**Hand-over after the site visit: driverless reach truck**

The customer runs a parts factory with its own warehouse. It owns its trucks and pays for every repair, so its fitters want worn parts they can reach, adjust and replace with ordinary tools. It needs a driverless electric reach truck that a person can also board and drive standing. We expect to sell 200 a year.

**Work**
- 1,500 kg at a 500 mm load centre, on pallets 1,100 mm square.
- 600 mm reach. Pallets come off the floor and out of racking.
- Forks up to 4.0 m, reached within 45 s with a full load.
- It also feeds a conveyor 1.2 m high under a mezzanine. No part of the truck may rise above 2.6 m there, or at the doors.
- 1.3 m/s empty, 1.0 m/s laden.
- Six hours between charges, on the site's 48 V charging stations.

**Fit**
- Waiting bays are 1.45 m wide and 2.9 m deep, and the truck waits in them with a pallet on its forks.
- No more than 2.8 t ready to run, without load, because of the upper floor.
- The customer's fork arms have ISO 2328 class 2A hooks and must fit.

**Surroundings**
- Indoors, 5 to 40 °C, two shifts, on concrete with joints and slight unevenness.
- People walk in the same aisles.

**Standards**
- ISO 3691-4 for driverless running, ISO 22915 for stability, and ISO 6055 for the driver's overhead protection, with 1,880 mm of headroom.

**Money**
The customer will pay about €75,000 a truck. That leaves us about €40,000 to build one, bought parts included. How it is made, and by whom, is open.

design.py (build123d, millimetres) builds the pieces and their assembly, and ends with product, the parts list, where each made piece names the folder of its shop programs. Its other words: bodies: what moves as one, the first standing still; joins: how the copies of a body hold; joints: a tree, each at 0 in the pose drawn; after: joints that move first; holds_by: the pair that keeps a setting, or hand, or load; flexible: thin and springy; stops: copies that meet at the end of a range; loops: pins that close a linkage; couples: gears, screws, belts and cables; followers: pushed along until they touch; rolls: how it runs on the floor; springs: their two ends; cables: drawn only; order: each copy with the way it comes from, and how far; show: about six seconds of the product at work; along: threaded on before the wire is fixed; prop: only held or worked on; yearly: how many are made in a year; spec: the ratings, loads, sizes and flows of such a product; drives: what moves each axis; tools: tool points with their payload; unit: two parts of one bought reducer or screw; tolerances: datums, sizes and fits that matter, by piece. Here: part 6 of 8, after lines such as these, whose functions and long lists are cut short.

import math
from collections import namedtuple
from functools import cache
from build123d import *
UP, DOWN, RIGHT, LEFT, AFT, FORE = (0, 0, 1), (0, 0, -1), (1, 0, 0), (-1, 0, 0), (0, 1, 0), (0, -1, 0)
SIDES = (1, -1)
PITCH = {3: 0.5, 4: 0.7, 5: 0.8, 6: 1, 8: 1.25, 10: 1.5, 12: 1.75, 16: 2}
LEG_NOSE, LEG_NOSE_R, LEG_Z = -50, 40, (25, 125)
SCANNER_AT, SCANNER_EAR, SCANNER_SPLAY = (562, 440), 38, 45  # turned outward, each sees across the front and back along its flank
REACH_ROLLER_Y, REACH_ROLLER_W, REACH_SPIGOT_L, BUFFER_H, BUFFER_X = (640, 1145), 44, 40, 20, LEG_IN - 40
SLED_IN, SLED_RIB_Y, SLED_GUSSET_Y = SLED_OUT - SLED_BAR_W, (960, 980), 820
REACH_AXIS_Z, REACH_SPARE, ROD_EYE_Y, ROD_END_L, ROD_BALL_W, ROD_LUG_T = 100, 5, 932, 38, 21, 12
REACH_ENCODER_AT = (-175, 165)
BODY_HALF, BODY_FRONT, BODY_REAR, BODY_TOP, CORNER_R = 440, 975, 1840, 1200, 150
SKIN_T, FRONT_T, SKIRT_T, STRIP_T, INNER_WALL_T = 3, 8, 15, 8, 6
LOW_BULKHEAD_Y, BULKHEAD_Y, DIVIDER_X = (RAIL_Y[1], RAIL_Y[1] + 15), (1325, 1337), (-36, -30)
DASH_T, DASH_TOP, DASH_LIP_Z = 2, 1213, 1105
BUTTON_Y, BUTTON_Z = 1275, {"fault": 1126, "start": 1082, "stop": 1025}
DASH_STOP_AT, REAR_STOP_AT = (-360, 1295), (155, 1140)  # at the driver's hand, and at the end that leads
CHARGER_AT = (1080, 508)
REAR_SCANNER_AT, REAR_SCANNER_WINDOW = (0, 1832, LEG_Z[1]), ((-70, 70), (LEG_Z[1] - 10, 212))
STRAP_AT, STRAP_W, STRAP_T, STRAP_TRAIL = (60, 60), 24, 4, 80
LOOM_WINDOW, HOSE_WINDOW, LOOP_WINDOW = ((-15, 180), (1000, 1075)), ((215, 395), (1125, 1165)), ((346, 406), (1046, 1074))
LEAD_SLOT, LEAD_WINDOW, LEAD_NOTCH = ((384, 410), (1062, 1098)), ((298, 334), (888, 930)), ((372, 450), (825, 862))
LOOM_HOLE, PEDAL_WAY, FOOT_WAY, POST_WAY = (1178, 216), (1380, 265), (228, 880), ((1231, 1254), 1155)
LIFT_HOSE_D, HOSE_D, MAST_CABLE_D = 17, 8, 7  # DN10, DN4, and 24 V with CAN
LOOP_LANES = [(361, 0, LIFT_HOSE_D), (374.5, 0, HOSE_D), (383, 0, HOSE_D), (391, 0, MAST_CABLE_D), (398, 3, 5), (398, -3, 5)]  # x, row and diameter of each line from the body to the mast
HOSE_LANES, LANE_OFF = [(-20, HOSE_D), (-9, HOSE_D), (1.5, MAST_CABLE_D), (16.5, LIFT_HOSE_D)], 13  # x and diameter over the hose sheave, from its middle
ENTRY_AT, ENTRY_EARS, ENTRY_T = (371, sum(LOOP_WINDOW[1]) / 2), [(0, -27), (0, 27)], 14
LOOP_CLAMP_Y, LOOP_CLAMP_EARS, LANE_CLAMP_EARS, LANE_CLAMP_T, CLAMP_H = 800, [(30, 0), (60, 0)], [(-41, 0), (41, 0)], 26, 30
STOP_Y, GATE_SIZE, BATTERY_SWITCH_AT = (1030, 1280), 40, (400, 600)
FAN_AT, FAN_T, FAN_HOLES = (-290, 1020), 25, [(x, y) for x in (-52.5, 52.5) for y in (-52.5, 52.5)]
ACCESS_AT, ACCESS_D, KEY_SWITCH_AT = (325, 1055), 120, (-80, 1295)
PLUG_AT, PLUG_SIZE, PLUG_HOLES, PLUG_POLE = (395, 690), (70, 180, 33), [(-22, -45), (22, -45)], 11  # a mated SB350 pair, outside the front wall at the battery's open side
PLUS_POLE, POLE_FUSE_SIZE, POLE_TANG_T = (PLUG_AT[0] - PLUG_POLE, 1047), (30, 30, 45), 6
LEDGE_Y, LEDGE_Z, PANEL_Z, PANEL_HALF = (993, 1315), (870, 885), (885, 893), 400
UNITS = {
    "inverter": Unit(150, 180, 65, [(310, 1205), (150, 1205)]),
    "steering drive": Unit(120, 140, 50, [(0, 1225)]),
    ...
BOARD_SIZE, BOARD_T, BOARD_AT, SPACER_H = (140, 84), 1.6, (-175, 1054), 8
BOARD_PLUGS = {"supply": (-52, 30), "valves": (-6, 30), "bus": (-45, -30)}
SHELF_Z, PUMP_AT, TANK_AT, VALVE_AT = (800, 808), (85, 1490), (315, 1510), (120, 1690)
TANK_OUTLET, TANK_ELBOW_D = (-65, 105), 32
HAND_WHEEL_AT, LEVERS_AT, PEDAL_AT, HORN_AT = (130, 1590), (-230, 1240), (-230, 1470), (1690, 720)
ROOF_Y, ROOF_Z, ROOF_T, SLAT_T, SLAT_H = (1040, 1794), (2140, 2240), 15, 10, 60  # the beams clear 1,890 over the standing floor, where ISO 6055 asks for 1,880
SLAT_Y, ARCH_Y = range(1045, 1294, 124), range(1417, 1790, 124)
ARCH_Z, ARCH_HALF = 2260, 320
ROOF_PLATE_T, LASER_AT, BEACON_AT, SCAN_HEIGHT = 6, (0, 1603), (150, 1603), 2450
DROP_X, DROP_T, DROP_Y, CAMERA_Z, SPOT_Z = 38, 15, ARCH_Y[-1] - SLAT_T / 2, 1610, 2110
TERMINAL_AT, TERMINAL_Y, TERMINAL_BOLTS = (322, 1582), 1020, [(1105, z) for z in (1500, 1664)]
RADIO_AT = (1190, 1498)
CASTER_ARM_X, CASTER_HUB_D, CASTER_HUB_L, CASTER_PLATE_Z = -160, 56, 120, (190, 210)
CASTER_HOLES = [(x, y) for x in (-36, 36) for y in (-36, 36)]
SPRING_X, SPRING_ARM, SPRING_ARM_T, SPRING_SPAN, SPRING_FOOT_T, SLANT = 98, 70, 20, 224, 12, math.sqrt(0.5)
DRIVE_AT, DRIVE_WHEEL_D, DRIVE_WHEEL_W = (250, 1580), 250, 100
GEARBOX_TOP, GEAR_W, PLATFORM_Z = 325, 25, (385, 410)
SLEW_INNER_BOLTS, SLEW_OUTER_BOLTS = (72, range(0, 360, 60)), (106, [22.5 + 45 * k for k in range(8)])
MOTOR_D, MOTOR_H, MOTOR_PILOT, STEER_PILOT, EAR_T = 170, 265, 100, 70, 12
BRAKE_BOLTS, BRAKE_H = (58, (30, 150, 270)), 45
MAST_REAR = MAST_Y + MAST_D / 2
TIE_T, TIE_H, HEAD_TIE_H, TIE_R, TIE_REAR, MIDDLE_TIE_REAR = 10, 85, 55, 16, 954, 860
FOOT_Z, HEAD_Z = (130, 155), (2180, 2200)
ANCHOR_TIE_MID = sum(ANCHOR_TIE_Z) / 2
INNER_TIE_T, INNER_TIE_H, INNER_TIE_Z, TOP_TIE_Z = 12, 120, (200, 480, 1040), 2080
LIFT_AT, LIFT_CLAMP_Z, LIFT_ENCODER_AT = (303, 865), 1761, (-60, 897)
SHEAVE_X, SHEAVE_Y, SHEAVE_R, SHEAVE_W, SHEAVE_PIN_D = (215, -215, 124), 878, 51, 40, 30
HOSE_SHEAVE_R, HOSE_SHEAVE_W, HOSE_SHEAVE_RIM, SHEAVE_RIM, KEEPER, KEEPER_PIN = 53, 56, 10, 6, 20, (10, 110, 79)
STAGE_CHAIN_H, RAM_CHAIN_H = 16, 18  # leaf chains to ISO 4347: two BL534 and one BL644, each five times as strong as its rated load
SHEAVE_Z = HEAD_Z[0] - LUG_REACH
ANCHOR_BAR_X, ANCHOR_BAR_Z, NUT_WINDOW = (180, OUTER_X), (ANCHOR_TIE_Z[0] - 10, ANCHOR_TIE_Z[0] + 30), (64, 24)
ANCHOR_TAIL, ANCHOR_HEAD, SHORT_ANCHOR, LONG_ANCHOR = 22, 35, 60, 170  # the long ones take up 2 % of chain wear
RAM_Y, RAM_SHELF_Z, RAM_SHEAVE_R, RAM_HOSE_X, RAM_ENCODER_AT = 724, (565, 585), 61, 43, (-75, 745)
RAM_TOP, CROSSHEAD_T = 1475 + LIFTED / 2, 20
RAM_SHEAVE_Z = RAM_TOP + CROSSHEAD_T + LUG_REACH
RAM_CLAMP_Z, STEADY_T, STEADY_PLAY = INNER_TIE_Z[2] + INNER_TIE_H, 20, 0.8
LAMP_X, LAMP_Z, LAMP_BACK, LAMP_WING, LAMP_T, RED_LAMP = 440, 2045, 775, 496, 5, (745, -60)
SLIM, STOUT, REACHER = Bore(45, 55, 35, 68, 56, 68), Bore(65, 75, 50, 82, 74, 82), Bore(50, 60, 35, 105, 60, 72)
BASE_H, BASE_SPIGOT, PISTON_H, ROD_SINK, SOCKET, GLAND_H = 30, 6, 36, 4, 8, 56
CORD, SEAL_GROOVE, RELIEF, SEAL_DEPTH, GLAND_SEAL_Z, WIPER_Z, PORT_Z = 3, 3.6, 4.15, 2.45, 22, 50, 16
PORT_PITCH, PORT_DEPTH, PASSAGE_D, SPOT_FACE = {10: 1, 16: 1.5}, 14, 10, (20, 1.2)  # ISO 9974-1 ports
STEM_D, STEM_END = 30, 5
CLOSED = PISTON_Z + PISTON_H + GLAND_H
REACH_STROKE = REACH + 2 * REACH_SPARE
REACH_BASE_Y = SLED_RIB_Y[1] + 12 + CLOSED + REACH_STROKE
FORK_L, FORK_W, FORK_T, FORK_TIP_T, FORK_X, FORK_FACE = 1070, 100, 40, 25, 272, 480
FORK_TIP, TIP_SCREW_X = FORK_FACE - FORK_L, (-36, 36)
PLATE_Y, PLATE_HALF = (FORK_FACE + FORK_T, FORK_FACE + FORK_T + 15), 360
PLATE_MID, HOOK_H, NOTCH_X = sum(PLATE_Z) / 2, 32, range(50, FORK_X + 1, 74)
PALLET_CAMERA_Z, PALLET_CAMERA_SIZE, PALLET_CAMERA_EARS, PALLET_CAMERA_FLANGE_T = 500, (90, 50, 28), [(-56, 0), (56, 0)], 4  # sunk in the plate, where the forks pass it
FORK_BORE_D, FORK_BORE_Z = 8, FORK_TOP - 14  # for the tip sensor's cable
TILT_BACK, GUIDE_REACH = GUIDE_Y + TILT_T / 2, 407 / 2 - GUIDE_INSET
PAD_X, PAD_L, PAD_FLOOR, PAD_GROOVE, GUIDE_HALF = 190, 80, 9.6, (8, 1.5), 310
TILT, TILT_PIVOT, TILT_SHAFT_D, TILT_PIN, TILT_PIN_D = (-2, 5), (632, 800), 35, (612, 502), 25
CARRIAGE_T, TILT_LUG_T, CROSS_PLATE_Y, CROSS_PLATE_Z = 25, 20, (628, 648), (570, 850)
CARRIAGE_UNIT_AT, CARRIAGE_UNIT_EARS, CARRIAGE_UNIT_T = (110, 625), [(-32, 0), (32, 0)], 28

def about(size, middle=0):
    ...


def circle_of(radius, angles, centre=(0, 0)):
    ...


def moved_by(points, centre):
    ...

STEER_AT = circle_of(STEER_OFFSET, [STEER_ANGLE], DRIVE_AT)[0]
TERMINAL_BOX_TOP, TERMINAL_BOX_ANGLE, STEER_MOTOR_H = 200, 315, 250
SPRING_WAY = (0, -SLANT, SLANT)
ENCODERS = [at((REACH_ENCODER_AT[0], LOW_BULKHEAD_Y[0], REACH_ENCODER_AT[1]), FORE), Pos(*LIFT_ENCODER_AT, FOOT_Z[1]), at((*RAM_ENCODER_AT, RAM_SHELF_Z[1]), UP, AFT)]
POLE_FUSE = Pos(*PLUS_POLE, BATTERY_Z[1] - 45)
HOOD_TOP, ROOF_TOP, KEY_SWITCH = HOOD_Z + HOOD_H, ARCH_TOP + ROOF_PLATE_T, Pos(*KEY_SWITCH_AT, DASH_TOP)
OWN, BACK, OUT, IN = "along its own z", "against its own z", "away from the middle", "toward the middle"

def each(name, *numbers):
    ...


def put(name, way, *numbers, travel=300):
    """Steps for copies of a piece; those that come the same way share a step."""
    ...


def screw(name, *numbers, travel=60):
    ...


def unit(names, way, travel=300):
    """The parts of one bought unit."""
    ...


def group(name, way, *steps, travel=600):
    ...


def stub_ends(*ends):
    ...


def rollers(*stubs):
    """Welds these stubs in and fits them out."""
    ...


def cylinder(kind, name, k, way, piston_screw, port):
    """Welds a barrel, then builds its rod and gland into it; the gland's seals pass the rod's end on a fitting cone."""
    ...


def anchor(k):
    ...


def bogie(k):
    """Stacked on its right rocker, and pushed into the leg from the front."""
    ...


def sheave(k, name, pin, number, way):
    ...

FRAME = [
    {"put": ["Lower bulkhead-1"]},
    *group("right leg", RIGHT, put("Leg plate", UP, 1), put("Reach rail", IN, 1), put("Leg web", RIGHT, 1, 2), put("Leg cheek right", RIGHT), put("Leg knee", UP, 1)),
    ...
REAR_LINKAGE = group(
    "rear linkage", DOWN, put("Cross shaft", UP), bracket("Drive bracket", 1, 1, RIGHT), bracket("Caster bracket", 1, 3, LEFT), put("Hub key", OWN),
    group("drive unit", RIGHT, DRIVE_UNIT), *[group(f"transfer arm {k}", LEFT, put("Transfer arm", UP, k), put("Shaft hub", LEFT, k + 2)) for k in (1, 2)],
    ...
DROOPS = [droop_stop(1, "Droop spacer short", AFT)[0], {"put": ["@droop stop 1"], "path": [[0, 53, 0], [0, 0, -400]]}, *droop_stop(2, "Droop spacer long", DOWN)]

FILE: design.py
REACH_DRIVE = [
    *group("reach cylinder", FORE, cylinder("Reach", "Reach", 1, FORE, 3, screw("Collar fitting")), screw("Base fitting"), group("rod end", FORE, put("Rod end", UP), put("Rod end nut", BACK), travel=60), travel=1900),
    *screw("Trunnion pin"), *screw("Trunnion screw"), *put("Buffer", OWN, 3, 4), *put("Wire encoder", OWN, 1), *screw("Encoder screw", 1, 2),
    *group("reach carriage", FORE, put("Sled floor", UP), put("Sled rib", UP), put("Rod lug", UP), put("Sled cheek", OUT), put("Sled side", OUT), put("Sled gusset", UP),
           put("Reach stub", OWN), put("Reach roller", OWN), stub_ends(13, 14, 15, 16), travel=1400),
    *screw("Rod end screw", travel=80), *screw("Rod end screw nut"), *[step for k in (1, 2) for step in group(f"rail stop {k}", FORE, put("Rail stop", UP, k), put("Buffer", OWN, k))], *screw("Rail stop screw")]

INNER_STAGE = group(
    "inner stage", DOWN, put("Inner tie", AFT, 1), put("Stage channel", FORE, 3, 4), put("Inner tie", AFT, 2, 3), put("Top tie", AFT), put("Stage stop", AFT), put("Anchor lug", AFT, 1, 2), put("Anchor lug", FORE, 4),
    put("Ram spine", FORE), put("Ram shelf", FORE), put("Ram steady", UP), rollers(5, 6, 7, 8),
    [group("ram", UP, cylinder("Ram", "Ram", 1, UP, 4, screw("Breather", 3)))[0], {"put": ["@ram"], "path": [[0, 0, 30], [0, -300, 0]]}],
    put("Ram strap", FORE), screw("Ram strap screw"), screw("Stem ring", 3), screw("Burst valve", 3),
    put("Wire encoder", OWN, 3), screw("Encoder screw", 5, 6), anchor(3), anchor(4), anchor(6), screw("Lane clamp", 2), screw("Lane clamp screw", 3, 4), travel=2300)

MIDDLE_STAGE = group(
    "middle stage", UP, put("Mast head", UP), put("Keeper bar", DOWN), put("Sheave lug", DOWN), put("Head tie", DOWN), put("Stage channel", FORE, 1, 2), put("Middle tie", AFT),
    rollers(1, 2, 3, 4), sheave(1, "Chain sheave", "Sheave pin", 1, OUT), sheave(2, "Chain sheave", "Sheave pin", 2, OUT), sheave(3, "Hose sheave", "Hose sheave pin", 1, IN), INNER_STAGE,
    put("Stage guide", UP, 3, 4), put("Guide shim", UP, 3, 4), screw("Stage guide screw", 3, 4), travel=2300)

MAST = group(
    "mast", UP, put("Mast foot", UP), put("Outer channel", FORE), put("Outer tie", AFT), put("Cylinder steady", AFT), group("anchor tie", AFT, put("Anchor tie", UP), put("Anchor bar", FORE)), anchor(1), anchor(2),
    screw("Loop clamp"), screw("Loop clamp screw"), screw("Lane clamp", 1), screw("Lane clamp screw", 1, 2),
    *[group(f"lift cylinder {k}", UP, cylinder("Cylinder", "Lift", k, UP, k, []), travel=2200) for k in (1, 2)], screw("Breather", 1, 2), screw("Stem ring", 1, 2), screw("Burst valve", 1, 2), put("Wire encoder", OWN, 2), screw("Encoder screw", 3, 4),
    MIDDLE_STAGE, screw("Rod screw", 1, 2), put("Stage guide", UP, 1, 2), put("Guide shim", UP, 1, 2), screw("Stage guide screw", 1, 2), group("mesh guard", AFT, put("Guard frame", UP), put("Guard mesh", AFT)), screw("Guard screw, thread lock"),
    put("Lamp bracket", RIGHT, 1), put("Lamp bracket", LEFT, 2), screw("Lamp bracket screw, thread lock"), *[unit([f"Work lamp-{k}", f"Lamp lens-{k}"], FORE) for k in (1, 2)], screw("Lamp screw, thread lock"), screw("Red lamp"), travel=2300)

FORK_FRAME = group(
    "tilt frame", FORE, put("Tilt plate", UP), put("Tilt lug", AFT), put("Tilt bush", OWN), screw("Grease nipple", 6, 7), put("Slide pad", OWN),
    *[group(f"tilt roller {k}", way, put("Tilt roller", UP, k), put("Tilt roller bush", OWN, k), travel=60) for k, way in ((1, LEFT), (2, RIGHT))],
    group("shift frame", RIGHT, put("Fork plate", UP), put("Shift guide", AFT), put("Shift boss", AFT), screw("Grease nipple", 8, 9, 10, 11), put("Pallet camera", AFT), screw("Pallet camera screw"), travel=700),
    unit(each("Shift cylinder") + each("Shift rod"), AFT), screw("Shift cylinder screw"), screw("Shift eye screw"), put("Fork", OUT), screw("Fork lock"),
    put("Tip sensor", FORE), screw("Tip sensor screw", travel=100),
    group("backrest", AFT, put("Backrest hoop", UP), put("Backrest rail", FORE), put("Backrest bar", FORE), put("Backrest foot", AFT)), screw("Backrest screw, thread lock"))

CARRIAGE = [
    *group("lift carriage", UP, put("Carriage tie", UP, 1), put("Roller plate", OUT), put("Carriage tie", FORE, 2), put("Anchor lug", AFT, 3),
           rollers(9, 10, 11, 12), anchor(5), *[unit([f"Tilt cylinder-{k}", f"Tilt rod-{k}"], AFT) for k in (1, 2)], screw("Tilt cylinder screw", travel=105), put("Carriage valve", AFT),
           put("Junction box", AFT), screw("Carriage unit screw"), FORK_FRAME, put("Tilt shaft", RIGHT, travel=500), put("Tilt shaft ring", OWN), put("Tilt pin", RIGHT, travel=500), screw("Tilt pin screw"), travel=2000),
    *put("Travel stop", UP), *screw("Travel stop screw"),
    *group("crosshead", UP, put("Crosshead", UP), put("Crosshead lug", UP)), *screw("Rod screw", 3), *put("Crosshead sheave", UP, travel=600), *put("Crosshead pin", RIGHT, travel=125),
    *put("Crosshead hose sheave", OUT, travel=40), *put("Sheave ring", OUT, 7, 8, travel=20), *put("Keeper pin", RIGHT, travel=125)]

EQUIPMENT = [
    *screw("Rubber mount"), *group("pump", UP, put("Pump motor", UP), put("Gear pump", DOWN), screw("Pump screw")), *screw("Pump motor screw"), *put("Oil tank", UP, travel=600), *screw("Tank screw"),
    *put("Valve bank", UP, travel=600), *screw("Valve screw"), *put("Roller track", RIGHT, travel=1000), *screw("Roller track screw, thread lock"), *put("Controller panel", UP, travel=400), *screw("Controller panel screw"),
    *screw("Fan"), *screw("Fan screw"), *screw("Cable entry"), *screw("Cable entry screw"), *put("Guard post right", UP), *put("Guard post left", UP), *screw("Post screw"),
    *[step for name in ("Inverter", "Steering drive", "Safety controller", "Navigation computer", "Vehicle controller", "Network switch", "Bus terminal", "Converter", "Circuit breakers", "Valve relay", "Contactor", "Main fuse")
      for step in put(name, UP, travel=400)],
    *screw("Unit screw"), *screw("Board spacer"), *put("Valve driver board", UP, travel=400), *screw("Board screw"),
    *[step for k, way in enumerate((RIGHT, LEFT, AFT), 1) for step in unit([f"Safety scanner-{k}", f"Scanner window-{k}"], way)], *screw("Scanner screw", 1, 4, travel=200),
    {"put": each("Scanner screw", 2, 3), "path": [[0, 0, 30], [0, -200, 0]]}, {"put": each("Scanner screw", 5, 6), "path": [[0, 0, 30], [0, 200, 0]]},
    *screw("Battery plug"), *screw("Battery plug screw"), *put("Lead duct", FORE), *screw("Lead duct screw, thread lock"),
    *group("battery", RIGHT, put("Battery", UP), put("Battery fuse", UP), screw("Pole screw"), travel=1000), *put("Battery gate", UP, travel=100), *screw("Gate screw"), *put("Floor mat", UP), *screw("Grommet"), *put("Pedal", UP), *screw("Pedal screw")]


def past_the_post(name, side):
    """Each half of the dash comes in and goes out with roof and terminal in place."""
    return {"put": [name], "path": [[0, 0, 160], [-25 * side, 0, 0], [0, 400, 0]]}


COVERS = [
    *group("signal housing", RIGHT, put("Signal housing", UP), put("Stop button", OWN, 1), put("Start button", OWN), put("Fault lamp", OWN), put("Button nut", OWN, 1, 4, 5)),
    *group("side panel", LEFT, put("Side panel", UP), put("Stop button", OWN, 2), put("Button nut", OWN, 2), put("Charging head", OWN), screw("Charging head screw")),
    *group("motor cover", AFT, put("Motor cover", UP), put("Stop button", OWN, 3), put("Button nut", OWN, 3)), *screw("Cover screw, thread lock"),
    *group("hood", UP, put("Wheel plate", UP), put("Hood", UP), put("Sensor spacer", UP), unit(each("Steering sensor") + each("Hand wheel"), UP), screw("Steering sensor screw")), *screw("Hood bush"), *screw("Hood screw"),
    *group("roof", UP, put("Roof slat", UP, 1), put("Roof beam", OUT), put("Roof slat", UP, 2, 3), put("Roof arch", UP), put("Drop bar", DOWN), put("Roof plate", UP), unit(each("Navigation laser") + each("Laser window"), UP), put("Beacon", UP),
           screw("Roof unit screw"), put("Rear camera", AFT), put("Blue spot", AFT), screw("Drop bar screw")), *screw("Roof screw"),
    *group("terminal", RIGHT, put("Terminal bracket", UP), put("Terminal", AFT), screw("Terminal screw")), *screw("Terminal bracket screw, thread lock"), *put("Radio", RIGHT), *screw("Radio screw"),
    group("dash", UP, put("Dash", UP), put("Dash strip", DOWN), screw("Dash screw, thread lock", 7, 8), put("Levers", UP), screw("Levers screw"), put("Key switch", UP), put("Stop button", UP, 4),
          put("Button nut", OWN, 6, 7))[0], past_the_post("@dash", -1), *screw("Dash screw, thread lock", 1, 2, 5, 6),
    past_the_post("Service lid-1", 1), *screw("Dash screw, thread lock", 3, 4, 9, 10), *screw("Access plug")]

ORDER = [
    *FRAME, *bogie(1), *bogie(2), *put("Buffer", OWN, 5, 6), *screw("Horn"), *put("Earthing strap", AFT), *screw("Strap screw"),
    *group("spring bracket", AFT, put("Spring foot", UP), put("Spring arm", AFT, 2)), *screw("Spring foot screw"), *screw("Proximity switch"), *REAR_LINKAGE, *put("Bracket shim", DOWN), *put("Caster shim", DOWN), *screw("Bracket screw"), *DROOPS,
    *group("adjuster", SPRING_WAY, put("Adjusting bolt", OWN), put("Adjusting nut", BACK), travel=250),
    *REACH_DRIVE, *EQUIPMENT, *COVERS, *MAST, *put("Mast shim", FORE), *screw("Mast washer"), *screw("Mast screw"), *screw("Mast dowel"), *CARRIAGE, *put("Pallet", FORE, travel=1200), *put("Cargo", UP, travel=2000)]


# ---------------------------------------------------------------- chains, hoses and looms

def run(d, finish, *stretches):
    """A line round corners, each with its own radius or one of 3.5 d; a body's name stands before the corners that it carries."""
    corners, body = [], "frame"
    for item in stretches:
        if isinstance(item, str):
            body = item
        else:
            corners.append((body, Vector(item[:3]), item[3] if len(item) == 4 else 3.5 * d))
    legs = [b[1] - a[1] for a, b in zip(corners, corners[1:])]
    ways = [leg.normalized() for leg in legs]
    spreads = [math.tan(math.radians(a.get_angle(b)) / 2) for a, b in zip(ways, ways[1:])]
    wanted = [0, *[corner[2] * spread for corner, spread in zip(corners[1:], spreads)], 0]
    room = [min(1, leg.length / (a + b + 1e-9)) for leg, a, b in zip(legs, wanted, wanted[1:])]
    through = [(*corners[0][:2], ways[0])]
    for k, ((body, point, _), before, after, spread) in enumerate(zip(corners[1:], ways, ways[1:], spreads)):
        cut = wanted[k + 1] * min(room[k:k + 2])
        through.append((body, point - before * cut, before))
        if spread > 0.5:
            through.append((body, point + (after - before).normalized() * cut * (math.hypot(1, spread) - 1) / spread, (before + after).normalized()))
        through.append((body, point + after * cut, after))
    through.append((*corners[-1][:2], ways[-1]))
    through = [a for a, b in zip(through, through[1:]) if (a[1] - b[1]).length > 2] + through[-1:]
    return {"d": d, "finish": finish, "through": [[name, [round(v, 2) for v in point], [round(v, 3) for v in way]] for name, point, way in through]}


def over(x, y, z, radius):
    """From the rear over a sheave to the front."""
    return [(x, y + radius, z + radius, radius), (x, y - radius, z + radius, radius)]


def socket(name, dx=0, k=0, dy=0):
    entry = UNITS[name]
    return entry.places[k][0] + dx, entry.places[k][1] + entry.depth / 2 - 30 + dy, PANEL_Z[1] + entry.height


def board_plug(name):
    return *moved_by([BOARD_PLUGS[name]], BOARD_AT)[0], PANEL_Z[1] + SPACER_H + BOARD_T


def rise(start, z):
    return [start, (*start[:2], z)]


def link(d, finish, start, end, z):
    """An arch between two sockets of the controller panel."""
    return run(d, finish, *rise(start, z), *rise(end, z)[::-1])


def aft(start, z, x, y, down_to):
    """From a socket through the bulkhead, and down the slot in the pump shelf."""
    return [*rise(start, z), (x, BULKHEAD_Y[0] - 14, z), (x, y, z), (x, y, down_to)]


def under_deck(start, z, x, y):
    return [*aft(start, z, x, y, LOOM_HOLE[1]), (x, *LOOM_HOLE)]


def reach_loop(lane, top):
    """Out of the front wall, in a hanging loop that gives the reach its stroke, and up the outer mast."""
    x, row, _ = LOOP_LANES[lane]
    z, rear, front, bottom = ENTRY_AT[1] - row, BODY_FRONT - 50 + row, LOOP_CLAMP_Y - row, 540 - row
    radius = (rear - front) / 2
    return [(x, BODY_FRONT + 45, z), (x, rear, z), (x, rear, bottom, radius), "reach carriage", (x, front, bottom, radius), (x, front, top)]


LANE_Y = (SHEAVE_Y - HOSE_SHEAVE_R, TIE_REAR - TIE_T - LANE_OFF)


def over_the_sheave(lane, rise_z, end_z):
    """Up through the outer mast's clamp, over the hose sheave and down through the inner stage's."""
    (front, rear), x = LANE_Y, SHEAVE_X[2] + HOSE_LANES[lane][0]
    return [(x, rear, rise_z), (x, rear, ANCHOR_TIE_MID + CLAMP_H / 2), "middle stage", (x, SHEAVE_Y + HOSE_SHEAVE_R, SHEAVE_Z - 10), *over(x, SHEAVE_Y, SHEAVE_Z, HOSE_SHEAVE_R), "inner stage", (x, front, end_z)]


def up_the_mast(lane, end_z):
    """On from the loop; the outer lines cross the mast above the inner ones."""
    x, y, top = LOOP_X[lane + 1], LANE_Y[1] - 14, 1145 + 12 * lane
    return [*reach_loop(lane + 1, top), (x, y, top), (SHEAVE_X[2] + HOSE_LANES[lane][0], y, top), *over_the_sheave(lane, top + 200, end_z)]


def over_the_ram(rise_x, rise_z, x):
    """Up the inner stage ahead of its ties, where the mast head passes clear, and over the crosshead."""
    return [(rise_x, MAST_REAR - 10, rise_z), (rise_x, MAST_REAR - 10, RAM_CLAMP_Z + 50), (x, RAM_Y + RAM_SHEAVE_R, RAM_CLAMP_Z + 130), "ram", *over(x, RAM_Y, RAM_SHEAVE_Z, RAM_SHEAVE_R), "lift carriage", (x, RAM_Y - RAM_SHEAVE_R, 780)]


def up_the_post(start, x, y, top):
    return [*rise(start, POST_WAY[1] + 12), (math.copysign(370, x), y, POST_WAY[1] + 12), (x, y, POST_WAY[1] + 12), (x, y, top)]


def work_hose(x):
    """From the back of the valve bank over the pump and through the bulkhead."""
    z, rear, through = sum(HOSE_WINDOW[1]) / 2, VALVE_AT[1] + 105, x + 175
    return [(x, VALVE_AT[1] + 45, SHELF_Z[1] + 60), (x, rear, SHELF_Z[1] + 60), (x, rear, z), (x, 1650, z), (through, 1430, z), (through, BULKHEAD_Y[0] - 40, z)]


HOSE, LOOM, LIVE, DATA, PHASE = "black rubber", "black plastic", "red plastic", "green plastic", "orange plastic"
ANCHOR_TOP, LOOP_X = LONG_ANCHOR + ANCHOR_HEAD, [x for x, _, _ in LOOP_LANES]
CHAINS = [run(STAGE_CHAIN_H, "steel", "reach carriage", (x, SHEAVE_Y + SHEAVE_R, ANCHOR_BAR_Z[0] + SHORT_ANCHOR + ANCHOR_HEAD), "middle stage", *over(x, SHEAVE_Y, SHEAVE_Z, SHEAVE_R),
              "inner stage", (x, SHEAVE_Y - SHEAVE_R, INNER_TIE_Z[0] + ANCHOR_TOP)) for x in SHEAVE_X[:2]]
CHAINS += [run(RAM_CHAIN_H, "steel", "inner stage", (0, RAM_Y + RAM_SHEAVE_R, INNER_TIE_Z[2] + ANCHOR_TOP), "ram", *over(0, RAM_Y, RAM_SHEAVE_Z, RAM_SHEAVE_R),
               "lift carriage", (0, RAM_Y - RAM_SHEAVE_R, CROSS_PLATE_Z[0] + ANCHOR_TOP))]

DRAW_WIRES = [run(1, "steel", first, tuple((place * Pos(0, 0, 68)).position), body, end)
              for place, first, body, end in zip(ENCODERS, ("frame", "reach carriage", "inner stage"), ("reach carriage", "middle stage", "ram"),
                                                 [(REACH_ENCODER_AT[0], SLED_RIB_Y[1], REACH_ENCODER_AT[1]), (*LIFT_ENCODER_AT, HEAD_Z[0]), (*RAM_ENCODER_AT, RAM_TOP)])]
STRAP_Y, STRAP_STRANDS = LOW_BULKHEAD_Y[1] + STRAP_T / 2, [STRAP_AT[0] + (STRAP_T - STRAP_W) / 2 + x for x in range(0, STRAP_W, STRAP_T)]
STRAP_TAIL = [run(STRAP_T, "black rubber", (x, STRAP_Y, LEG_Z[0]), (x, STRAP_Y, STRAP_T / 2, 20), (x, STRAP_Y + STRAP_TRAIL, STRAP_T / 2)) for x in STRAP_STRANDS]

PUMP_PORT_Z, BANJO_Z, BANJO_X, SUCTION_Y = SHELF_Z[1] + BUFFER_H - 62, FOOT_Z[0] - STEM_END - 11, LIFT_AT[0] - 12.5, TANK_AT[1] + TANK_OUTLET[1]
REACH_PORT_Y, VALVE_X = REACH_BASE_Y - CLOSED + GLAND_H - REACH_STROKE - PORT_Z / 2, about(160, VALVE_AT[0])
UNIT_Y, UNIT_Z, TILT_TOP, ANCHOR_WAY_Y = CROSS_PLATE_Y[1] + CARRIAGE_UNIT_T / 2, about(60, CARRIAGE_UNIT_AT[1]), TILT_PIN[1] + 42, CROSS_PLATE_Y[0]
# Oil, 13 l/min empty and 11 laden: tank > DN16 suction hose > pump > DN10 > valve bank > DN12 return hose > filter. From the bank: DN10 to both mast cylinders and the ram;
# DN4 to both ends of the reach cylinder; two DN4 to the carriage valve, which passes them to the tilt cylinders or the side shift.
# What runs over a sheave or through the reach loop is mast hose for 210 bar (DN10: compact wire braid, least inside radius 40; DN4: thermoplastic) or drag chain cable (7.5 diameters).
# Between the clamps, lines are tied to the steelwork and holes are lined with edge strip; neither is drawn
HOSES = [
    run(25, HOSE, (TANK_AT[0] + TANK_OUTLET[0] - TANK_ELBOW_D / 2, SUCTION_Y, PUMP_PORT_Z), (PUMP_AT[0], SUCTION_Y, PUMP_PORT_Z), (PUMP_AT[0], PUMP_AT[1] + 50, PUMP_PORT_Z)),
    run(LIFT_HOSE_D, HOSE, (PUMP_AT[0], PUMP_AT[1] - 50, PUMP_PORT_Z), (PUMP_AT[0], 1374, PUMP_PORT_Z), (PUMP_AT[0], 1374, 890), (185, 1440, 890), (185, VALVE_AT[1] - 45, 890)),
    run(20, HOSE, (VALVE_X[1], VALVE_AT[1], 870), (285, VALVE_AT[1], 870), (285, VALVE_AT[1], 1130), (285, TANK_AT[1] + 105, 1130)),
    run(8, HOSE, (VALVE_X[0], 1670, 875), (-8, 1670, 875), (-8, 1388, 875), (-8, 1388, 185), (0, 1788, 185), (0, 1788, REACH_AXIS_Z), (0, REACH_BASE_Y + 20.8, REACH_AXIS_Z)),
    run(8, HOSE, (VALVE_X[0], 1690, 888), (-8, 1690, 888), (-8, 1420, 888), (3, 1378, 888), (3, 1378, LOOM_HOLE[1]), (0, REACH_PORT_Y, LOOM_HOLE[1]), (0, REACH_PORT_Y, REACH_AXIS_Z + REACHER.collar / 2 - SPOT_FACE[1] + 13)),
    run(LIFT_HOSE_D, HOSE, *work_hose(56), (LOOP_X[0], 1090, 1060), *reach_loop(0, 1125), (LOOP_X[0], 917, 1125), (FOOT_WAY[0], 917, 1125), (*FOOT_WAY, 1000), (*FOOT_WAY, BANJO_Z), (BANJO_X, LIFT_AT[1], BANJO_Z)),
    run(LIFT_HOSE_D, HOSE, "reach carriage", (BANJO_X, LIFT_AT[1] - 4, BANJO_Z), (200, 840, 100), (-200, 840, 100), (-BANJO_X, LIFT_AT[1] - 4, BANJO_Z)),
    run(LIFT_HOSE_D, HOSE, "reach carriage", (-BANJO_X, LIFT_AT[1], BANJO_Z), (-FOOT_WAY[0], FOOT_WAY[1], BANJO_Z), (-FOOT_WAY[0], FOOT_WAY[1], 260), (-FOOT_WAY[0], LANE_Y[1], 930),
        *over_the_sheave(3, 930, 345), (0, LANE_Y[0] + 10, 345), (0, RAM_Y, 345), (0, RAM_Y, RAM_SHELF_Z[0] - STEM_END - 20.8)),
    *[run(HOSE_D, HOSE, *work_hose(78 + 14 * k), (LOOP_X[1 + k], 1110, 1060), *up_the_mast(k, 450 - 15 * k), *over_the_ram(72 - 9 * k, 450 - 15 * k, lane),
          (85 + 12 * k, UNIT_Y, 700), (85 + 12 * k, UNIT_Y, UNIT_Z[1])) for k, lane in enumerate([RAM_HOSE_X + 4.2, RAM_HOSE_X - 4.2])],
    *[run(5, HOSE, "lift carriage", (x, UNIT_Y + 6, UNIT_Z[0]), (x, UNIT_Y + 6, 566), (x, y, 566), (x, y, TILT_TOP)) for x, y in ((132, 710), (144, 750))],
    *[run(5, HOSE, "lift carriage", (x, UNIT_Y, UNIT_Z[0]), (x, UNIT_Y, z), (0, ANCHOR_WAY_Y, z), (-70, UNIT_Y, z), (-port, UNIT_Y, z), (-port, y, z + 6), (-port, y, TILT_TOP)) for x, z, port, y in ((78, 564, 132, 710), (88, 557, 144, 750))],
    *[run(5, HOSE, "lift carriage", (x, UNIT_Y, UNIT_Z[1]), (x, UNIT_Y, z), (x, 610, z), "tilt frame", (port, 610, z), (port, 610, PLATE_MID), (port, TILT_BACK + 12, PLATE_MID))
      for x, z, port in ((125, 700, -50), (137, 710, -100))]]

LEAD_X, CELL_TOP = LEAD_SLOT[0][0] + 8, POLE_FUSE.position.Z
POLE_X, POLE_Y, POLE_Z = about(2 * PLUG_POLE, PLUG_AT[0]), BODY_FRONT - PLUG_SIZE[2] / 2, about(PLUG_SIZE[1], PLUG_AT[1])
TERMINALS = [(x + k * 10, y + k * 10, PLATFORM_Z[1] + TERMINAL_BOX_TOP) for x, y in circle_of(99, [TERMINAL_BOX_ANGLE], DRIVE_AT) for k in (-1, 0, 1, 2)]
POWER = [
    *[run(10, finish, *start, (x, POLE_Y, 843), (x, POLE_Y, POLE_Z[1]))
      for finish, x, start in zip((LIVE, LOOM), POLE_X, ([(POLE_X[0], PLUS_POLE[1] - 12 - POLE_FUSE_SIZE[1], 843)], rise((POLE_X[1], 1035, CELL_TOP), 843)))],
    *[run(10, finish, (x, POLE_Y, POLE_Z[0]), (x, POLE_Y, turn), (up, BODY_FRONT - 6, turn), (up, BODY_FRONT - 6, 900), (up, BODY_FRONT + 17, 922), (up, BODY_FRONT + 17, z), *rise(end, z)[::-1])
      for finish, x, turn, up, z, end in ((LIVE, POLE_X[0], 562, 325, 995, socket("fuse", -11, dy=-6)), (LOOM, POLE_X[1], 545, 307, 1050, socket("inverter", -17)))],
    link(10, LIVE, socket("fuse", -23, dy=6), socket("contactor", -12), 1005), *[link(10, LIVE, socket("contactor", 12 * k), socket("inverter", -29, k), 1020 + 12 * k) for k in (0, 1)],
    link(10, LOOM, socket("inverter", -17, dy=7), socket("inverter", -17, 1), 1056),
    link(8, LIVE, socket("contactor", 6, dy=6), socket("fuse", 2, dy=6), 990), link(8, LIVE, socket("fuse", 12, dy=6), socket("steering drive", 28), 1030),
    link(8, LOOM, socket("inverter", -23, 1, -7), socket("steering drive", 18), 995),
    link(6, LIVE, socket("fuse", 24, dy=6), socket("converter", 28), 1040), link(6, LOOM, socket("inverter", -11, 1, 7), socket("converter", 20), 1092),
    link(8, LIVE, socket("contactor", 10, 1), socket("fuse", 12, dy=-6), 1018),
    *[run(8, finish, (-BODY_HALF, y, CHARGER_AT[1] - 12), (-429, y, CHARGER_AT[1] + 4), (-429, y, 868), (LEAD_X, y, 868), (LEAD_X, y, z), *rise(end, z)[::-1])
      for finish, y, z, end in ((LIVE, CHARGER_AT[0] - 5, 1008, socket("contactor", -10, 1)), (LOOM, CHARGER_AT[0] + 5, 1000, socket("inverter", -11, dy=-7)))],
    *[run(10, PHASE, *rise(socket("inverter", 12 * k), 1040 + 12 * k), (138 + 12 * k, 1275, 1040 + 12 * k), (138 + 12 * k, 1358 + 12 * k, 1040 + 12 * k), (138 + 12 * k, 1358 + 12 * k, 750),
          (*TERMINALS[k][:2], 750 - 12 * k), "drive support", TERMINALS[k]) for k in (0, 1, 2)],
    *[run(10, PHASE, *rise(socket("inverter", 12 * k - 4, 1), 1012), (85 + 12 * k, 1310, 1012), (85 + 12 * k, PUMP_AT[1] - math.sqrt(73 ** 2 - (12 * k) ** 2), 1012)) for k in (0, 1, 2)],
    run(8, PHASE, *aft(socket("steering drive", 6), 1012, 22, 1388, 700), (22, STEER_AT[1], 700), (*STEER_AT, 700), "drive support", (*STEER_AT, PLATFORM_Z[1] + STEER_MOTOR_H))]

BUTTON_TAIL, UNDER_SLATS, UNDER_ARCHES, CAMERA_SIDE = BODY_HALF - 48, ROOF_Z[1] - SLAT_H - 5, ARCH_Z - 5, PALLET_CAMERA_SIZE[0] / 2
LOOMS = [
    link(8, LOOM, socket("converter", 10), socket("breakers", -11, dy=-6), 985),
    *[link(5, LOOM, socket("breakers", 12 - 8 * k, dy=6), end, 1005 + 7 * k) for k, end in enumerate([socket("safety controller", 30), socket("vehicle controller", 30), socket("computer", 30), socket("switch", 30)])],
    link(3, LOOM, socket("breakers", dy=-6), (FAN_AT[0] + 40, BODY_FRONT + FRONT_T + FAN_T / 2, FAN_AT[1] + 60), 1100),
    link(7, LOOM, socket("breakers", 10, dy=-6), socket("relay", -5, dy=-6), 1000), link(7, LOOM, socket("relay", 5, dy=-6), board_plug("supply"), 1075),
    link(5, LOOM, socket("safety controller", -30, dy=7), socket("relay", dy=6), 1062), link(5, DATA, socket("vehicle controller", -30), board_plug("bus"), 975),
    *[link(4, LOOM, socket("safety controller", 10 - 6 * k, dy=-7), end, 1092 + 6 * k) for k, end in enumerate([socket("inverter", 24, dy=7), socket("inverter", 24, 1, 7), socket("steering drive", -10)])],
    link(5, DATA, socket("safety controller", -28, dy=-7), socket("vehicle controller", -28, dy=7), 1015),
    *[run(4, LOOM, *rise(start, 1128), (KEY_SWITCH_AT[0] + dx, KEY_SWITCH_AT[1], 1128), (KEY_SWITCH_AT[0] + dx, KEY_SWITCH_AT[1], DASH_TOP - 48))
      for start, dx in ((socket("converter", -10), 4), (socket("safety controller", -14, dy=7), -4))],
    link(4, LIVE, socket("converter", -20), socket("steering drive", -3, dy=-7), 985), link(4, LIVE, socket("steering drive", 12, dy=-8), socket("inverter", 16, 1, -8), 1075),
    link(4, LIVE, socket("inverter", 30, 1, 8), socket("inverter", -26, dy=8), 1000),
    link(5, DATA, socket("vehicle controller", 22), socket("steering drive", -28), 1035), link(5, DATA, socket("steering drive", -20), socket("inverter", 31, 1), 1085),
    link(5, DATA, socket("inverter", 31, 1, -7), socket("inverter", 32, dy=-7), 990), link(5, DATA, socket("vehicle controller", -22), socket("computer", 20), 1000),
    link(5, DATA, socket("computer", 10), socket("switch", 20), 1010), link(5, DATA, socket("safety controller", -30), socket("switch", 10), 1040),
    *[link(4, LOOM, socket("safety controller", 22 - 6 * k, dy=-7), socket("contactor", 0, k, -8), 1112 + 6 * k) for k in (0, 1)],
    run(6, LOOM, *aft(socket("inverter", 32), 1025, 125, 1358, 775), (*TERMINALS[3][:2], 775), "drive support", TERMINALS[3]),
    run(5, LOOM, *aft(socket("safety controller", 22, dy=7), 1048, 104, 1376, 765), (TERMINALS[3][0] - 8, TERMINALS[3][1], 765), "drive support", (TERMINALS[3][0] - 8, *TERMINALS[3][1:])),
    run(5, LOOM, *aft(socket("safety controller", 15, dy=7), 1054, 52, 1386, 715), (STEER_AT[0] - 12, STEER_AT[1], 715), "drive support", (STEER_AT[0] - 12, STEER_AT[1], PLATFORM_Z[1] + STEER_MOTOR_H)),
    run(5, LOOM, *aft(socket("safety controller", 29, dy=7), 1032, 116, 1370, 785), (DRIVE_AT[0], DRIVE_AT[1] - 50, 775), "drive support", (DRIVE_AT[0], DRIVE_AT[1] - 50, PLATFORM_Z[1] + MOTOR_H + BRAKE_H)),
    run(5, LOOM, *rise(socket("inverter", 8, 1, -7), 1024), (75, 1310, 1024), (75, PUMP_AT[1] - 72.3, 1024)),
    run(9, LOOM, *rise(board_plug("valves"), 1062), (-4, 1290, 1062), (-4, VALVE_AT[1] - 22, 1062), (VALVE_AT[0] - 50, VALVE_AT[1] - 22, 1062), (VALVE_AT[0] - 50, VALVE_AT[1] - 22, SHELF_Z[1] + 150)),
    run(4, LOOM, *rise(socket("safety controller", -8, dy=7), 1050), (-4, 1300, 1050), (-4, 1700, 1050), (VALVE_AT[0] + 20, 1805, 1000), (VALVE_AT[0] + 20, 1805, SHELF_Z[1] + 45), (VALVE_AT[0] + 20, VALVE_AT[1] + 85, SHELF_Z[1] + 45)),
    run(5, LOOM, *aft(socket("vehicle controller", 14), 1042, 12, 1390, HORN_AT[1]), (-5, 1500, HORN_AT[1]), (-5, HORN_AT[0] - 42, HORN_AT[1])),
    run(5, LOOM, *aft(socket("safety controller", 22), 1020, -7, 1370, 400), (-7, *PEDAL_WAY), (PEDAL_AT[0], *PEDAL_WAY), (PEDAL_AT[0], PEDAL_AT[1] - 55, PEDAL_WAY[1])),
    run(4, LOOM, *aft(socket("safety controller", 15), 1006, 105, 1356, 770), (BATTERY_SWITCH_AT[0], 1360, 770), (BATTERY_SWITCH_AT[0], 1360, BATTERY_SWITCH_AT[1]), (BATTERY_SWITCH_AT[0], BULKHEAD_Y[1] + 4, BATTERY_SWITCH_AT[1])),
    *[run(6, LOOM, *under_deck(socket("safety controller", 4 * side), 1030 + 4 * side, x, 1360), (side * 540, *LOOM_HOLE), (side * 521, 1105, 170), (side * 521, 1105, 75), (side * 521, 1040, 75),
          (side * SCANNER_AT[0], SCANNER_AT[1], 75), (side * SCANNER_AT[0], SCANNER_AT[1], LEG_Z[1])) for side, x in ((1, 32), (-1, -7))],
    run(6, LOOM, *aft(socket("safety controller", -12), 1044, 33, 1385, 155), (12, 1700, 155), (12, REAR_SCANNER_AT[1] - 30, 155)),
    run(5, DATA, *under_deck(socket("safety controller", -8, dy=-7), 1056, 14, 1360)[:-1], (14, 1165, LOOM_HOLE[1] + 6), (REACH_ENCODER_AT[0], 1165, LOOM_HOLE[1]), (REACH_ENCODER_AT[0], 1165, REACH_ENCODER_AT[1] + 22)),
    *[run(5, LOOM, *rise(socket("safety controller", -21, dy=6 * side), BUTTON_Z["stop"] - 4 * side), (side * 200, 1300, BUTTON_Z["stop"]), (side * 360, BUTTON_Y, BUTTON_Z["stop"]), (side * BUTTON_TAIL, BUTTON_Y, BUTTON_Z["stop"]))
      for side in SIDES],
    run(5, LOOM, *rise(socket("safety controller", 33, dy=-7), 1070), (110, 1296, 1070), (110, 1385, 1070), (REAR_STOP_AT[0], 1430, 1100), (REAR_STOP_AT[0], 1700, REAR_STOP_AT[1]), (REAR_STOP_AT[0], BODY_REAR - 48, REAR_STOP_AT[1])),
    run(5, LOOM, *rise(socket("safety controller", -33, dy=-7), 1085), (*DASH_STOP_AT, 1085), (*DASH_STOP_AT, DASH_TOP - 48)),
    *[run(4, LOOM, *rise(socket("safety controller", 8 * k, dy=7), BUTTON_Z[name]), (340, BUTTON_Y, BUTTON_Z[name]), (BUTTON_TAIL, BUTTON_Y, BUTTON_Z[name])) for k, name in enumerate(("start", "fault"))],
    run(5, DATA, *rise(socket("vehicle controller", -14), 1100), (*LEVERS_AT, 1140), (*LEVERS_AT, DASH_TOP)),
    run(5, DATA, *rise(socket("vehicle controller", -7), 1068), (45, 1300, 1068), (45, 1375, 1068), (100, 1420, 1110), (*HAND_WHEEL_AT, 1110), (*HAND_WHEEL_AT, HOOD_TOP)),
    *[run(5, finish, *up_the_post(start, x, y, ROOF_Z[0] - 20), (-370, y + 30, ROOF_Z[0] - 12), (-300, y + 30, UNDER_SLATS), (end[0][0], y + 30, UNDER_SLATS), (end[0][0], SLAT_Y[-1] + 25, UNDER_SLATS),
          (end[0][0], ARCH_Y[0] - 25, UNDER_ARCHES), *end) for finish, start, x, y, end in (
        (DATA, socket("switch"), -423, 1238, [(*LASER_AT, UNDER_ARCHES), (*LASER_AT, ROOF_TOP)]),
        (LOOM, socket("vehicle controller", 0, dy=-7), -430, 1238, [(*BEACON_AT, UNDER_ARCHES), (*BEACON_AT, ROOF_TOP)]),
        (DATA, socket("switch", -10), -423, 1247, [(DROP_X, DROP_Y - 19, UNDER_ARCHES), (DROP_X, DROP_Y - 19, 1700), (-5, DROP_Y - 30, CAMERA_Z), (-5, DROP_Y, CAMERA_Z)]),
        (LOOM, socket("vehicle controller", 0, dy=7), -430, 1247, [(12, DROP_Y - 80, UNDER_ARCHES), (3, DROP_Y - 30, SPOT_Z), (3, DROP_Y, SPOT_Z)]))],
    run(8, LOOM, *up_the_post(socket("computer"), 425, 1238, 1640), (400, 1245, 1720), (290, 1110, 1790), (320, 1050, 1840), (372, 1042, 1780), (372, 1042, TERMINAL_AT[1] + 118)),
    run(5, DATA, *up_the_post(socket("switch", -20), 430, 1248, 1400), (452, 1248, RADIO_AT[1] - 20), (452, RADIO_AT[0] + 28, RADIO_AT[1] - 20)),
    run(5, LOOM, *rise(socket("vehicle controller", 6), 1125), (340, 1110, 1125), *reach_loop(4, LAMP_Z - 150), (LAMP_X, MAST_REAR + 10, LAMP_Z - 3), (LAMP_X, LAMP_BACK, LAMP_Z - 3)),
    run(5, LOOM, "reach carriage", (LAMP_X - 3, LAMP_BACK, LAMP_Z + 2), (LAMP_X - 3, 820, LAMP_Z + 2), (367, 880, 2000), (367, TIE_REAR + 12, 2000), (-367, TIE_REAR + 12, 2000), (-367, 880, 2000), (-LAMP_X, 820, LAMP_Z), (-LAMP_X, LAMP_BACK, LAMP_Z)),
    run(4, LOOM, "reach carriage", (LAMP_X + 3, LAMP_BACK, LAMP_Z + 2), (LAMP_X + 3, 805, LAMP_Z + 2), (LAMP_WING + 5, 805, LAMP_Z + RED_LAMP[1]), (LAMP_WING + 5, RED_LAMP[0] + 26, LAMP_Z + RED_LAMP[1])),
    run(5, DATA, *rise(socket("safety controller", -14, dy=-7), 1135), (350, 1120, 1135), *reach_loop(5, 1105), (LOOP_X[5], 928, 1105), (200, 928, 1105), (150, 918, 1105), (-20, 918, 1105), (-20, 918, 240), (-10, LIFT_ENCODER_AT[1], 190),
        (LIFT_ENCODER_AT[0] + 25, LIFT_ENCODER_AT[1], 190)),
    link(5, LOOM, socket("breakers", -15, dy=1), socket("bus terminal", 4, dy=-1), 1047), link(5, DATA, socket("safety controller", -21, dy=-1), socket("bus terminal", -4, dy=6), 1045),
    run(MAST_CABLE_D, DATA, *rise(socket("bus terminal", 0, dy=-7), 1148), (330, 1110, 1148), *up_the_mast(2, 400), (RAM_ENCODER_AT[0] - 11, LANE_Y[0], 400), (RAM_ENCODER_AT[0] - 11, MAST_REAR - 6, 455),
        (RAM_ENCODER_AT[0] - 11, MAST_REAR - 6, 700), (RAM_ENCODER_AT[0] - 11, RAM_ENCODER_AT[1] - 14, 700), (RAM_ENCODER_AT[0] - 11, RAM_ENCODER_AT[1] - 14, RAM_SHELF_Z[1] + 58)),
    run(MAST_CABLE_D, DATA, "inner stage", (RAM_ENCODER_AT[0] + 8, RAM_ENCODER_AT[1] + 14, RAM_SHELF_Z[1] + 58), (RAM_ENCODER_AT[0] + 8, RAM_ENCODER_AT[1] + 14, 720),
        *over_the_ram(RAM_ENCODER_AT[0] + 8, 900, -RAM_HOSE_X), (-95, UNIT_Y, 700), (-95, UNIT_Y, UNIT_Z[1])),
    run(4, LOOM, "lift carriage", (-82, UNIT_Y - 6, UNIT_Z[0]), (-82, UNIT_Y - 6, 538), (0, ANCHOR_WAY_Y, 538), (CARRIAGE_UNIT_AT[0], UNIT_Y - 6, 538), (CARRIAGE_UNIT_AT[0], UNIT_Y - 4, UNIT_Z[0] - 40)),
    run(4, LOOM, "lift carriage", (-120, UNIT_Y + 8, UNIT_Z[0]), (-120, UNIT_Y + 8, 572), (-120, 725, 572), (-120, 725, TILT_TOP)),
    run(4, LOOM, "lift carriage", (-125, UNIT_Y, UNIT_Z[1]), (-125, UNIT_Y, 690), (-125, 606, 690), "tilt frame", (-120, 606, PLATE_MID), (-120, TILT_BACK + 12, PLATE_MID)),
    run(5, DATA, "lift carriage", (-92, UNIT_Y - 8, UNIT_Z[0]), (-92, UNIT_Y - 8, 445), (-110, 612, 445), "shift frame", (-GUIDE_HALF, 606, 445), (-GUIDE_HALF, 606, PALLET_CAMERA_Z - 18),
        (-GUIDE_HALF, PLATE_Y[1] + 9, PALLET_CAMERA_Z - 18), (-CAMERA_SIDE, PLATE_Y[1] + 9, PALLET_CAMERA_Z - 18)),
    *[run(4, LOOM, "lift carriage", (x, UNIT_Y - 8, UNIT_Z[0]), (x, UNIT_Y - 8, z), (x + 20 * side, 610, z), "shift frame", (side * FORK_X, 604, z), (side * FORK_X, 570, FORK_BORE_Z), (side * FORK_X, FORK_TIP, FORK_BORE_Z))
      for side, x, z in ((1, -100, 432), (-1, -108, 424))]]

# ---------------------------------------------------------------- product

DARK, MAST_BLUE, LEG_GREY, PALE = "#232327 paint", "#2b2a38 paint", "#3d3c42 paint", "#d6d7d8 paint"


def threads(d, points, z, depth, pitch=None, male=False):
    return [{"male": male, "d": d, "pitch": pitch or PITCH[d], "from": [u, v, z], "to": [u, v, z + depth]} for u, v in points]


def stud(d, length):
    return threads(d, [(0, 0)], 0, -length, male=True)


def port_stud(d, length):
    return threads(d, [(0, 0)], 0, -length, PORT_PITCH[d], True)


def joined(how, copy, *others):
    return [[copy, other, how] for other in others]


def paired(how, name, other, *numbers):
    """Each copy of a piece, joined to the other's copy of the same number, or to those with these numbers in turn."""
    return [[copy, mate, how] for copy, mate in zip(each(name), each(other, *numbers), strict=True)]


def barrel_parts(name, kind):
    return [*each(f"{name} barrel"), *[copy for part in ("base", "collar", "gland", "gland seal", "rod seal", "rod guide", "wiper") for copy in each(f"{kind} {part}")]]


def piston_parts(name, kind, *screws):
    return [*each(f"{name} rod"), *each(f"{kind} piston"), *each(f"{kind} piston seal"), *each(f"{kind} piston guide"), *each("Piston screw", *screws)]


def stub_parts(*ends):
    return [*each("Roller ring", *ends), *each("Wear plug", *ends), *each("Plug disc", *ends), *each("Plug screw", *ends)]


def roller_parts(*stubs):
    return [*each("Roller stub", *stubs), *each("Mast roller", *stubs), *stub_parts(*stubs)]


product = {
    "name": "Autonomous forklift: driverless reach truck, 1.5 t",
    "yearly": 200,
    "pieces": {  # cap screws are class 10.9; every screw of the running gear, the cylinders and the mast goes in with thread lock
        "Leg plate": {"folder": "leg_plate", "material": "structural steel S355", "finish": LEG_GREY},
        "Leg cheek right": {"folder": "leg_cheek_right", "material": "mild steel S235", "finish": LEG_GREY},
        "Leg cheek left": {"folder": "leg_cheek_left", "material": "mild steel S235", "finish": LEG_GREY},
        "Leg web": {"folder": "leg_web", "material": "structural steel S355", "finish": LEG_GREY},
        "Leg knee": {"folder": "leg_knee", "material": "structural steel S355", "finish": LEG_GREY},
        "Reach rail": {"folder": "reach_rail", "material": "structural steel S355", "finish": DARK},
        "Lower bulkhead": {"folder": "lower_bulkhead", "material": "structural steel S355", "finish": DARK},
        "Tie plate": {"folder": "tie_plate", "material": "mild steel S235", "finish": DARK},
        "Frame rib": {"folder": "frame_rib", "material": "structural steel S355", "finish": DARK},
        "Trunnion rib": {"folder": "trunnion_rib", "material": "structural steel S355", "finish": DARK},
        "Skirt": {"folder": "skirt", "material": "mild steel S235", "finish": DARK},
        "Scanner shelf": {"folder": "scanner_shelf", "material": "mild steel S235", "finish": DARK},
        "Scanner bumper": {"folder": "scanner_bumper", "material": "mild steel S235", "finish": DARK},
        "Deck": {"folder": "deck", "material": "structural steel S355", "finish": DARK},
        "Bulkhead": {"folder": "bulkhead", "material": "mild steel S235", "finish": DARK},
        "Front wall": {"folder": "front_wall", "material": "mild steel S235", "finish": DARK},
        "Pillar strip": {"folder": "pillar_strip", "material": "mild steel S235", "finish": PALE},
        "Panel strip": {"folder": "panel_strip", "material": "mild steel S235", "finish": DARK},
        "Divider": {"folder": "divider", "material": "mild steel S235", "finish": DARK},
        "Operator wall": {"folder": "operator_wall", "material": "mild steel S235", "finish": PALE},
        "Post cheek": {"folder": "post_cheek", "material": "mild steel S235", "finish": DARK},
        "Ledge": {"folder": "ledge", "material": "mild steel S235", "finish": DARK},
        "Battery stop": {"folder": "battery_stop", "material": "mild steel S235", "finish": DARK},
        "Battery guide": {"folder": "battery_guide", "material": "mild steel S235", "finish": DARK},
        "Pump shelf": {"folder": "pump_shelf", "material": "mild steel S235", "finish": DARK},
        "Hood pillar": {"folder": "hood_pillar", "material": "mild steel S235", "finish": DARK},
        "Hood post": {"folder": "hood_post", "material": "mild steel S235", "finish": DARK},
        "Load wheel": {"bought": "polyurethane load wheel 125 x 82 on a steel hub", "finish": "#6a6567 plastic", "grams": 450, "material": "TPU"},
        "Load wheel hub": {"bought": "polyurethane load wheel 125 x 82 on a steel hub", "finish": "blackened steel", "grams": 3450},
        "Wheel bearing outer": {"bought": "BEARING 6205"},
        "Wheel bearing inner": {"bought": "BEARING 6205"},
        "Axle spacer": {"folder": "axle_spacer", "material": "steel DC01", "finish": "zinc steel"},
        "Load axle": {"folder": "load_axle", "material": "alloy steel 42CrMo4", "finish": "blackened steel"},
        "Axle set screw": {"bought": "ISO4026 M6x16"},
        "Rocker": {"folder": "rocker", "material": "structural steel S355", "finish": LEG_GREY},
        "Rocker bush": {"bought": "wrapped bush ISO 3547 22 x 25 x 10, PTFE on steel", "finish": "bronze", "grams": 8},
        "Bogie pin": {"folder": "bogie_pin", "material": "alloy steel 42CrMo4", "finish": "blackened steel"},
        "Bogie set screw": {"bought": "ISO4026 M6x25"},
        "Bogie keeper": {"folder": "bogie_keeper", "material": "mild steel S235", "finish": LEG_GREY},
        "Bogie keeper screw": {"bought": "ISO10642 M6x16"},
        "Cross shaft": {"folder": "cross_shaft", "material": "alloy steel 42CrMo4", "finish": "blackened steel"},
        "Drive bracket": {"folder": "drive_bracket", "material": "structural steel S355", "finish": DARK},
        "Caster bracket": {"folder": "caster_bracket", "material": "structural steel S355", "finish": DARK},
        "Cross shaft bush": {"bought": "bronze bush ISO 4379 50 x 56 x 25, with grease hole and groove", "finish": "bronze", "grams": 105, "material": "phosphor bronze"},
        "Bracket shim": {"folder": "bracket_shim", "material": "steel DC01", "finish": "zinc steel"},
        "Caster shim": {"folder": "caster_shim", "material": "steel DC01", "finish": "zinc steel"},
        "Bracket screw": {"bought": "ISO4762 M12x35"},
        "Grease nipple": {"bought": "grease nipple DIN 71412 A M6 x 1", "finish": "zinc steel", "grams": 3, "threads": stud(6, 5.5)},
        "Hub key": {"bought": "parallel key DIN 6885 A 14 x 9 x 56", "finish": "steel", "grams": 52},
        "Shaft hub": {"folder": "shaft_hub", "material": "structural steel S355", "finish": DARK},
        "Hub set screw": {"bought": "ISO4026 M8x10"},
        "Support cheek": {"folder": "support_cheek", "material": "structural steel S355", "finish": DARK},
        "Support web": {"folder": "support_web", "material": "structural steel S355", "finish": DARK},
        "Drive platform": {"folder": "drive_platform", "material": "structural steel S355", "finish": DARK},
        "Transfer arm": {"folder": "transfer_arm", "material": "wear steel 450 HB", "finish": DARK},
        "Caster hub": {"folder": "caster_hub", "material": "structural steel S355", "finish": DARK},
        "Caster cheek": {"folder": "caster_cheek", "material": "structural steel S355", "finish": DARK},
        "Contact plate": {"folder": "contact_plate", "material": "wear steel 450 HB", "finish": DARK},
        "Caster plate": {"folder": "caster_plate", "material": "structural steel S355", "finish": DARK},
        "Caster bush": {"bought": "bronze bush ISO 4379 30 x 36 x 30", "finish": "bronze", "grams": 82, "material": "phosphor bronze"},
        "Caster shaft": {"folder": "caster_shaft", "material": "alloy steel 42CrMo4", "finish": "blackened steel"},
        "Caster shaft ring": {"bought": "snap ring DIN 471 30 x 1.5", "finish": "blackened steel", "grams": 3, "material": "spring steel", "flexible": True},
        "Caster mount": {"bought": "twin-wheel swivel caster 160 x 55, 900 kg, with ball bearings", "finish": "zinc steel", "grams": 1100, "threads": threads(10, CASTER_HOLES, CASTER_PLATE_Z[0], -16)},
        "Caster swivel": {"bought": "twin-wheel swivel caster 160 x 55, 900 kg, with ball bearings", "finish": "zinc steel", "grams": 2600},
        "Caster wheels": {"bought": "twin-wheel swivel caster 160 x 55, 900 kg, with ball bearings", "finish": "#2c2c2e plastic", "grams": 8200},
        "Caster screw": {"bought": "ISO4762 M10x35"},
        "Spring arm": {"folder": "spring_arm", "material": "mild steel S235", "finish": DARK, "threads": threads(16, [(0, 0)], -SPRING_ARM_T / 2, SPRING_ARM_T)},
        "Spring foot": {"folder": "spring_foot", "material": "mild steel S235", "finish": DARK},
        "Spring foot screw": {"bought": "ISO4762 M12x25"},
        "Spring seat": {"folder": "spring_seat", "material": "steel C45", "finish": "zinc steel"},
        "Seat pin": {"bought": "ISO4026 M16x25"},
        "Drive spring": {"folder": "drive_spring", "material": "spring steel", "finish": "red paint"},
        "Adjusting bolt": {"bought": "ISO4017 M16x70"},
        "Adjusting nut": {"bought": "ISO4035 M16"},
        "Buffer": {"bought": "rubber buffer 25 x 20 with M8 stud", "finish": "black rubber", "grams": 24, "material": "rubber NR", "threads": stud(8, 10)},
        "Droop spacer short": {"bought": "steel spacer 12.5 x 18 x 45", "finish": "zinc steel", "grams": 46},
        "Droop spacer long": {"bought": "steel spacer 12.5 x 18 x 50", "finish": "zinc steel", "grams": 52},
        "Droop washer": {"bought": "heavy washer 13 x 40 x 6", "finish": "zinc steel", "grams": 53},
        "Droop screw": {"bought": "ISO4762 M12x65"},
        "Gearbox": {"bought": "drive gearbox 21:1, helical and spiral bevel, tapered roller bearings, oil bath", "finish": "#3b3d40 paint", "grams": 21000, "material": "cast iron", "threads": threads(10, circle_of(*SLEW_INNER_BOLTS), GEARBOX_TOP, -18)},
        "Input pinion": {"bought": "drive gearbox 21:1, helical and spiral bevel, tapered roller bearings, oil bath", "finish": "steel", "grams": 470},
        "Lay shaft": {"bought": "drive gearbox 21:1, helical and spiral bevel, tapered roller bearings, oil bath", "finish": "steel", "grams": 2800},
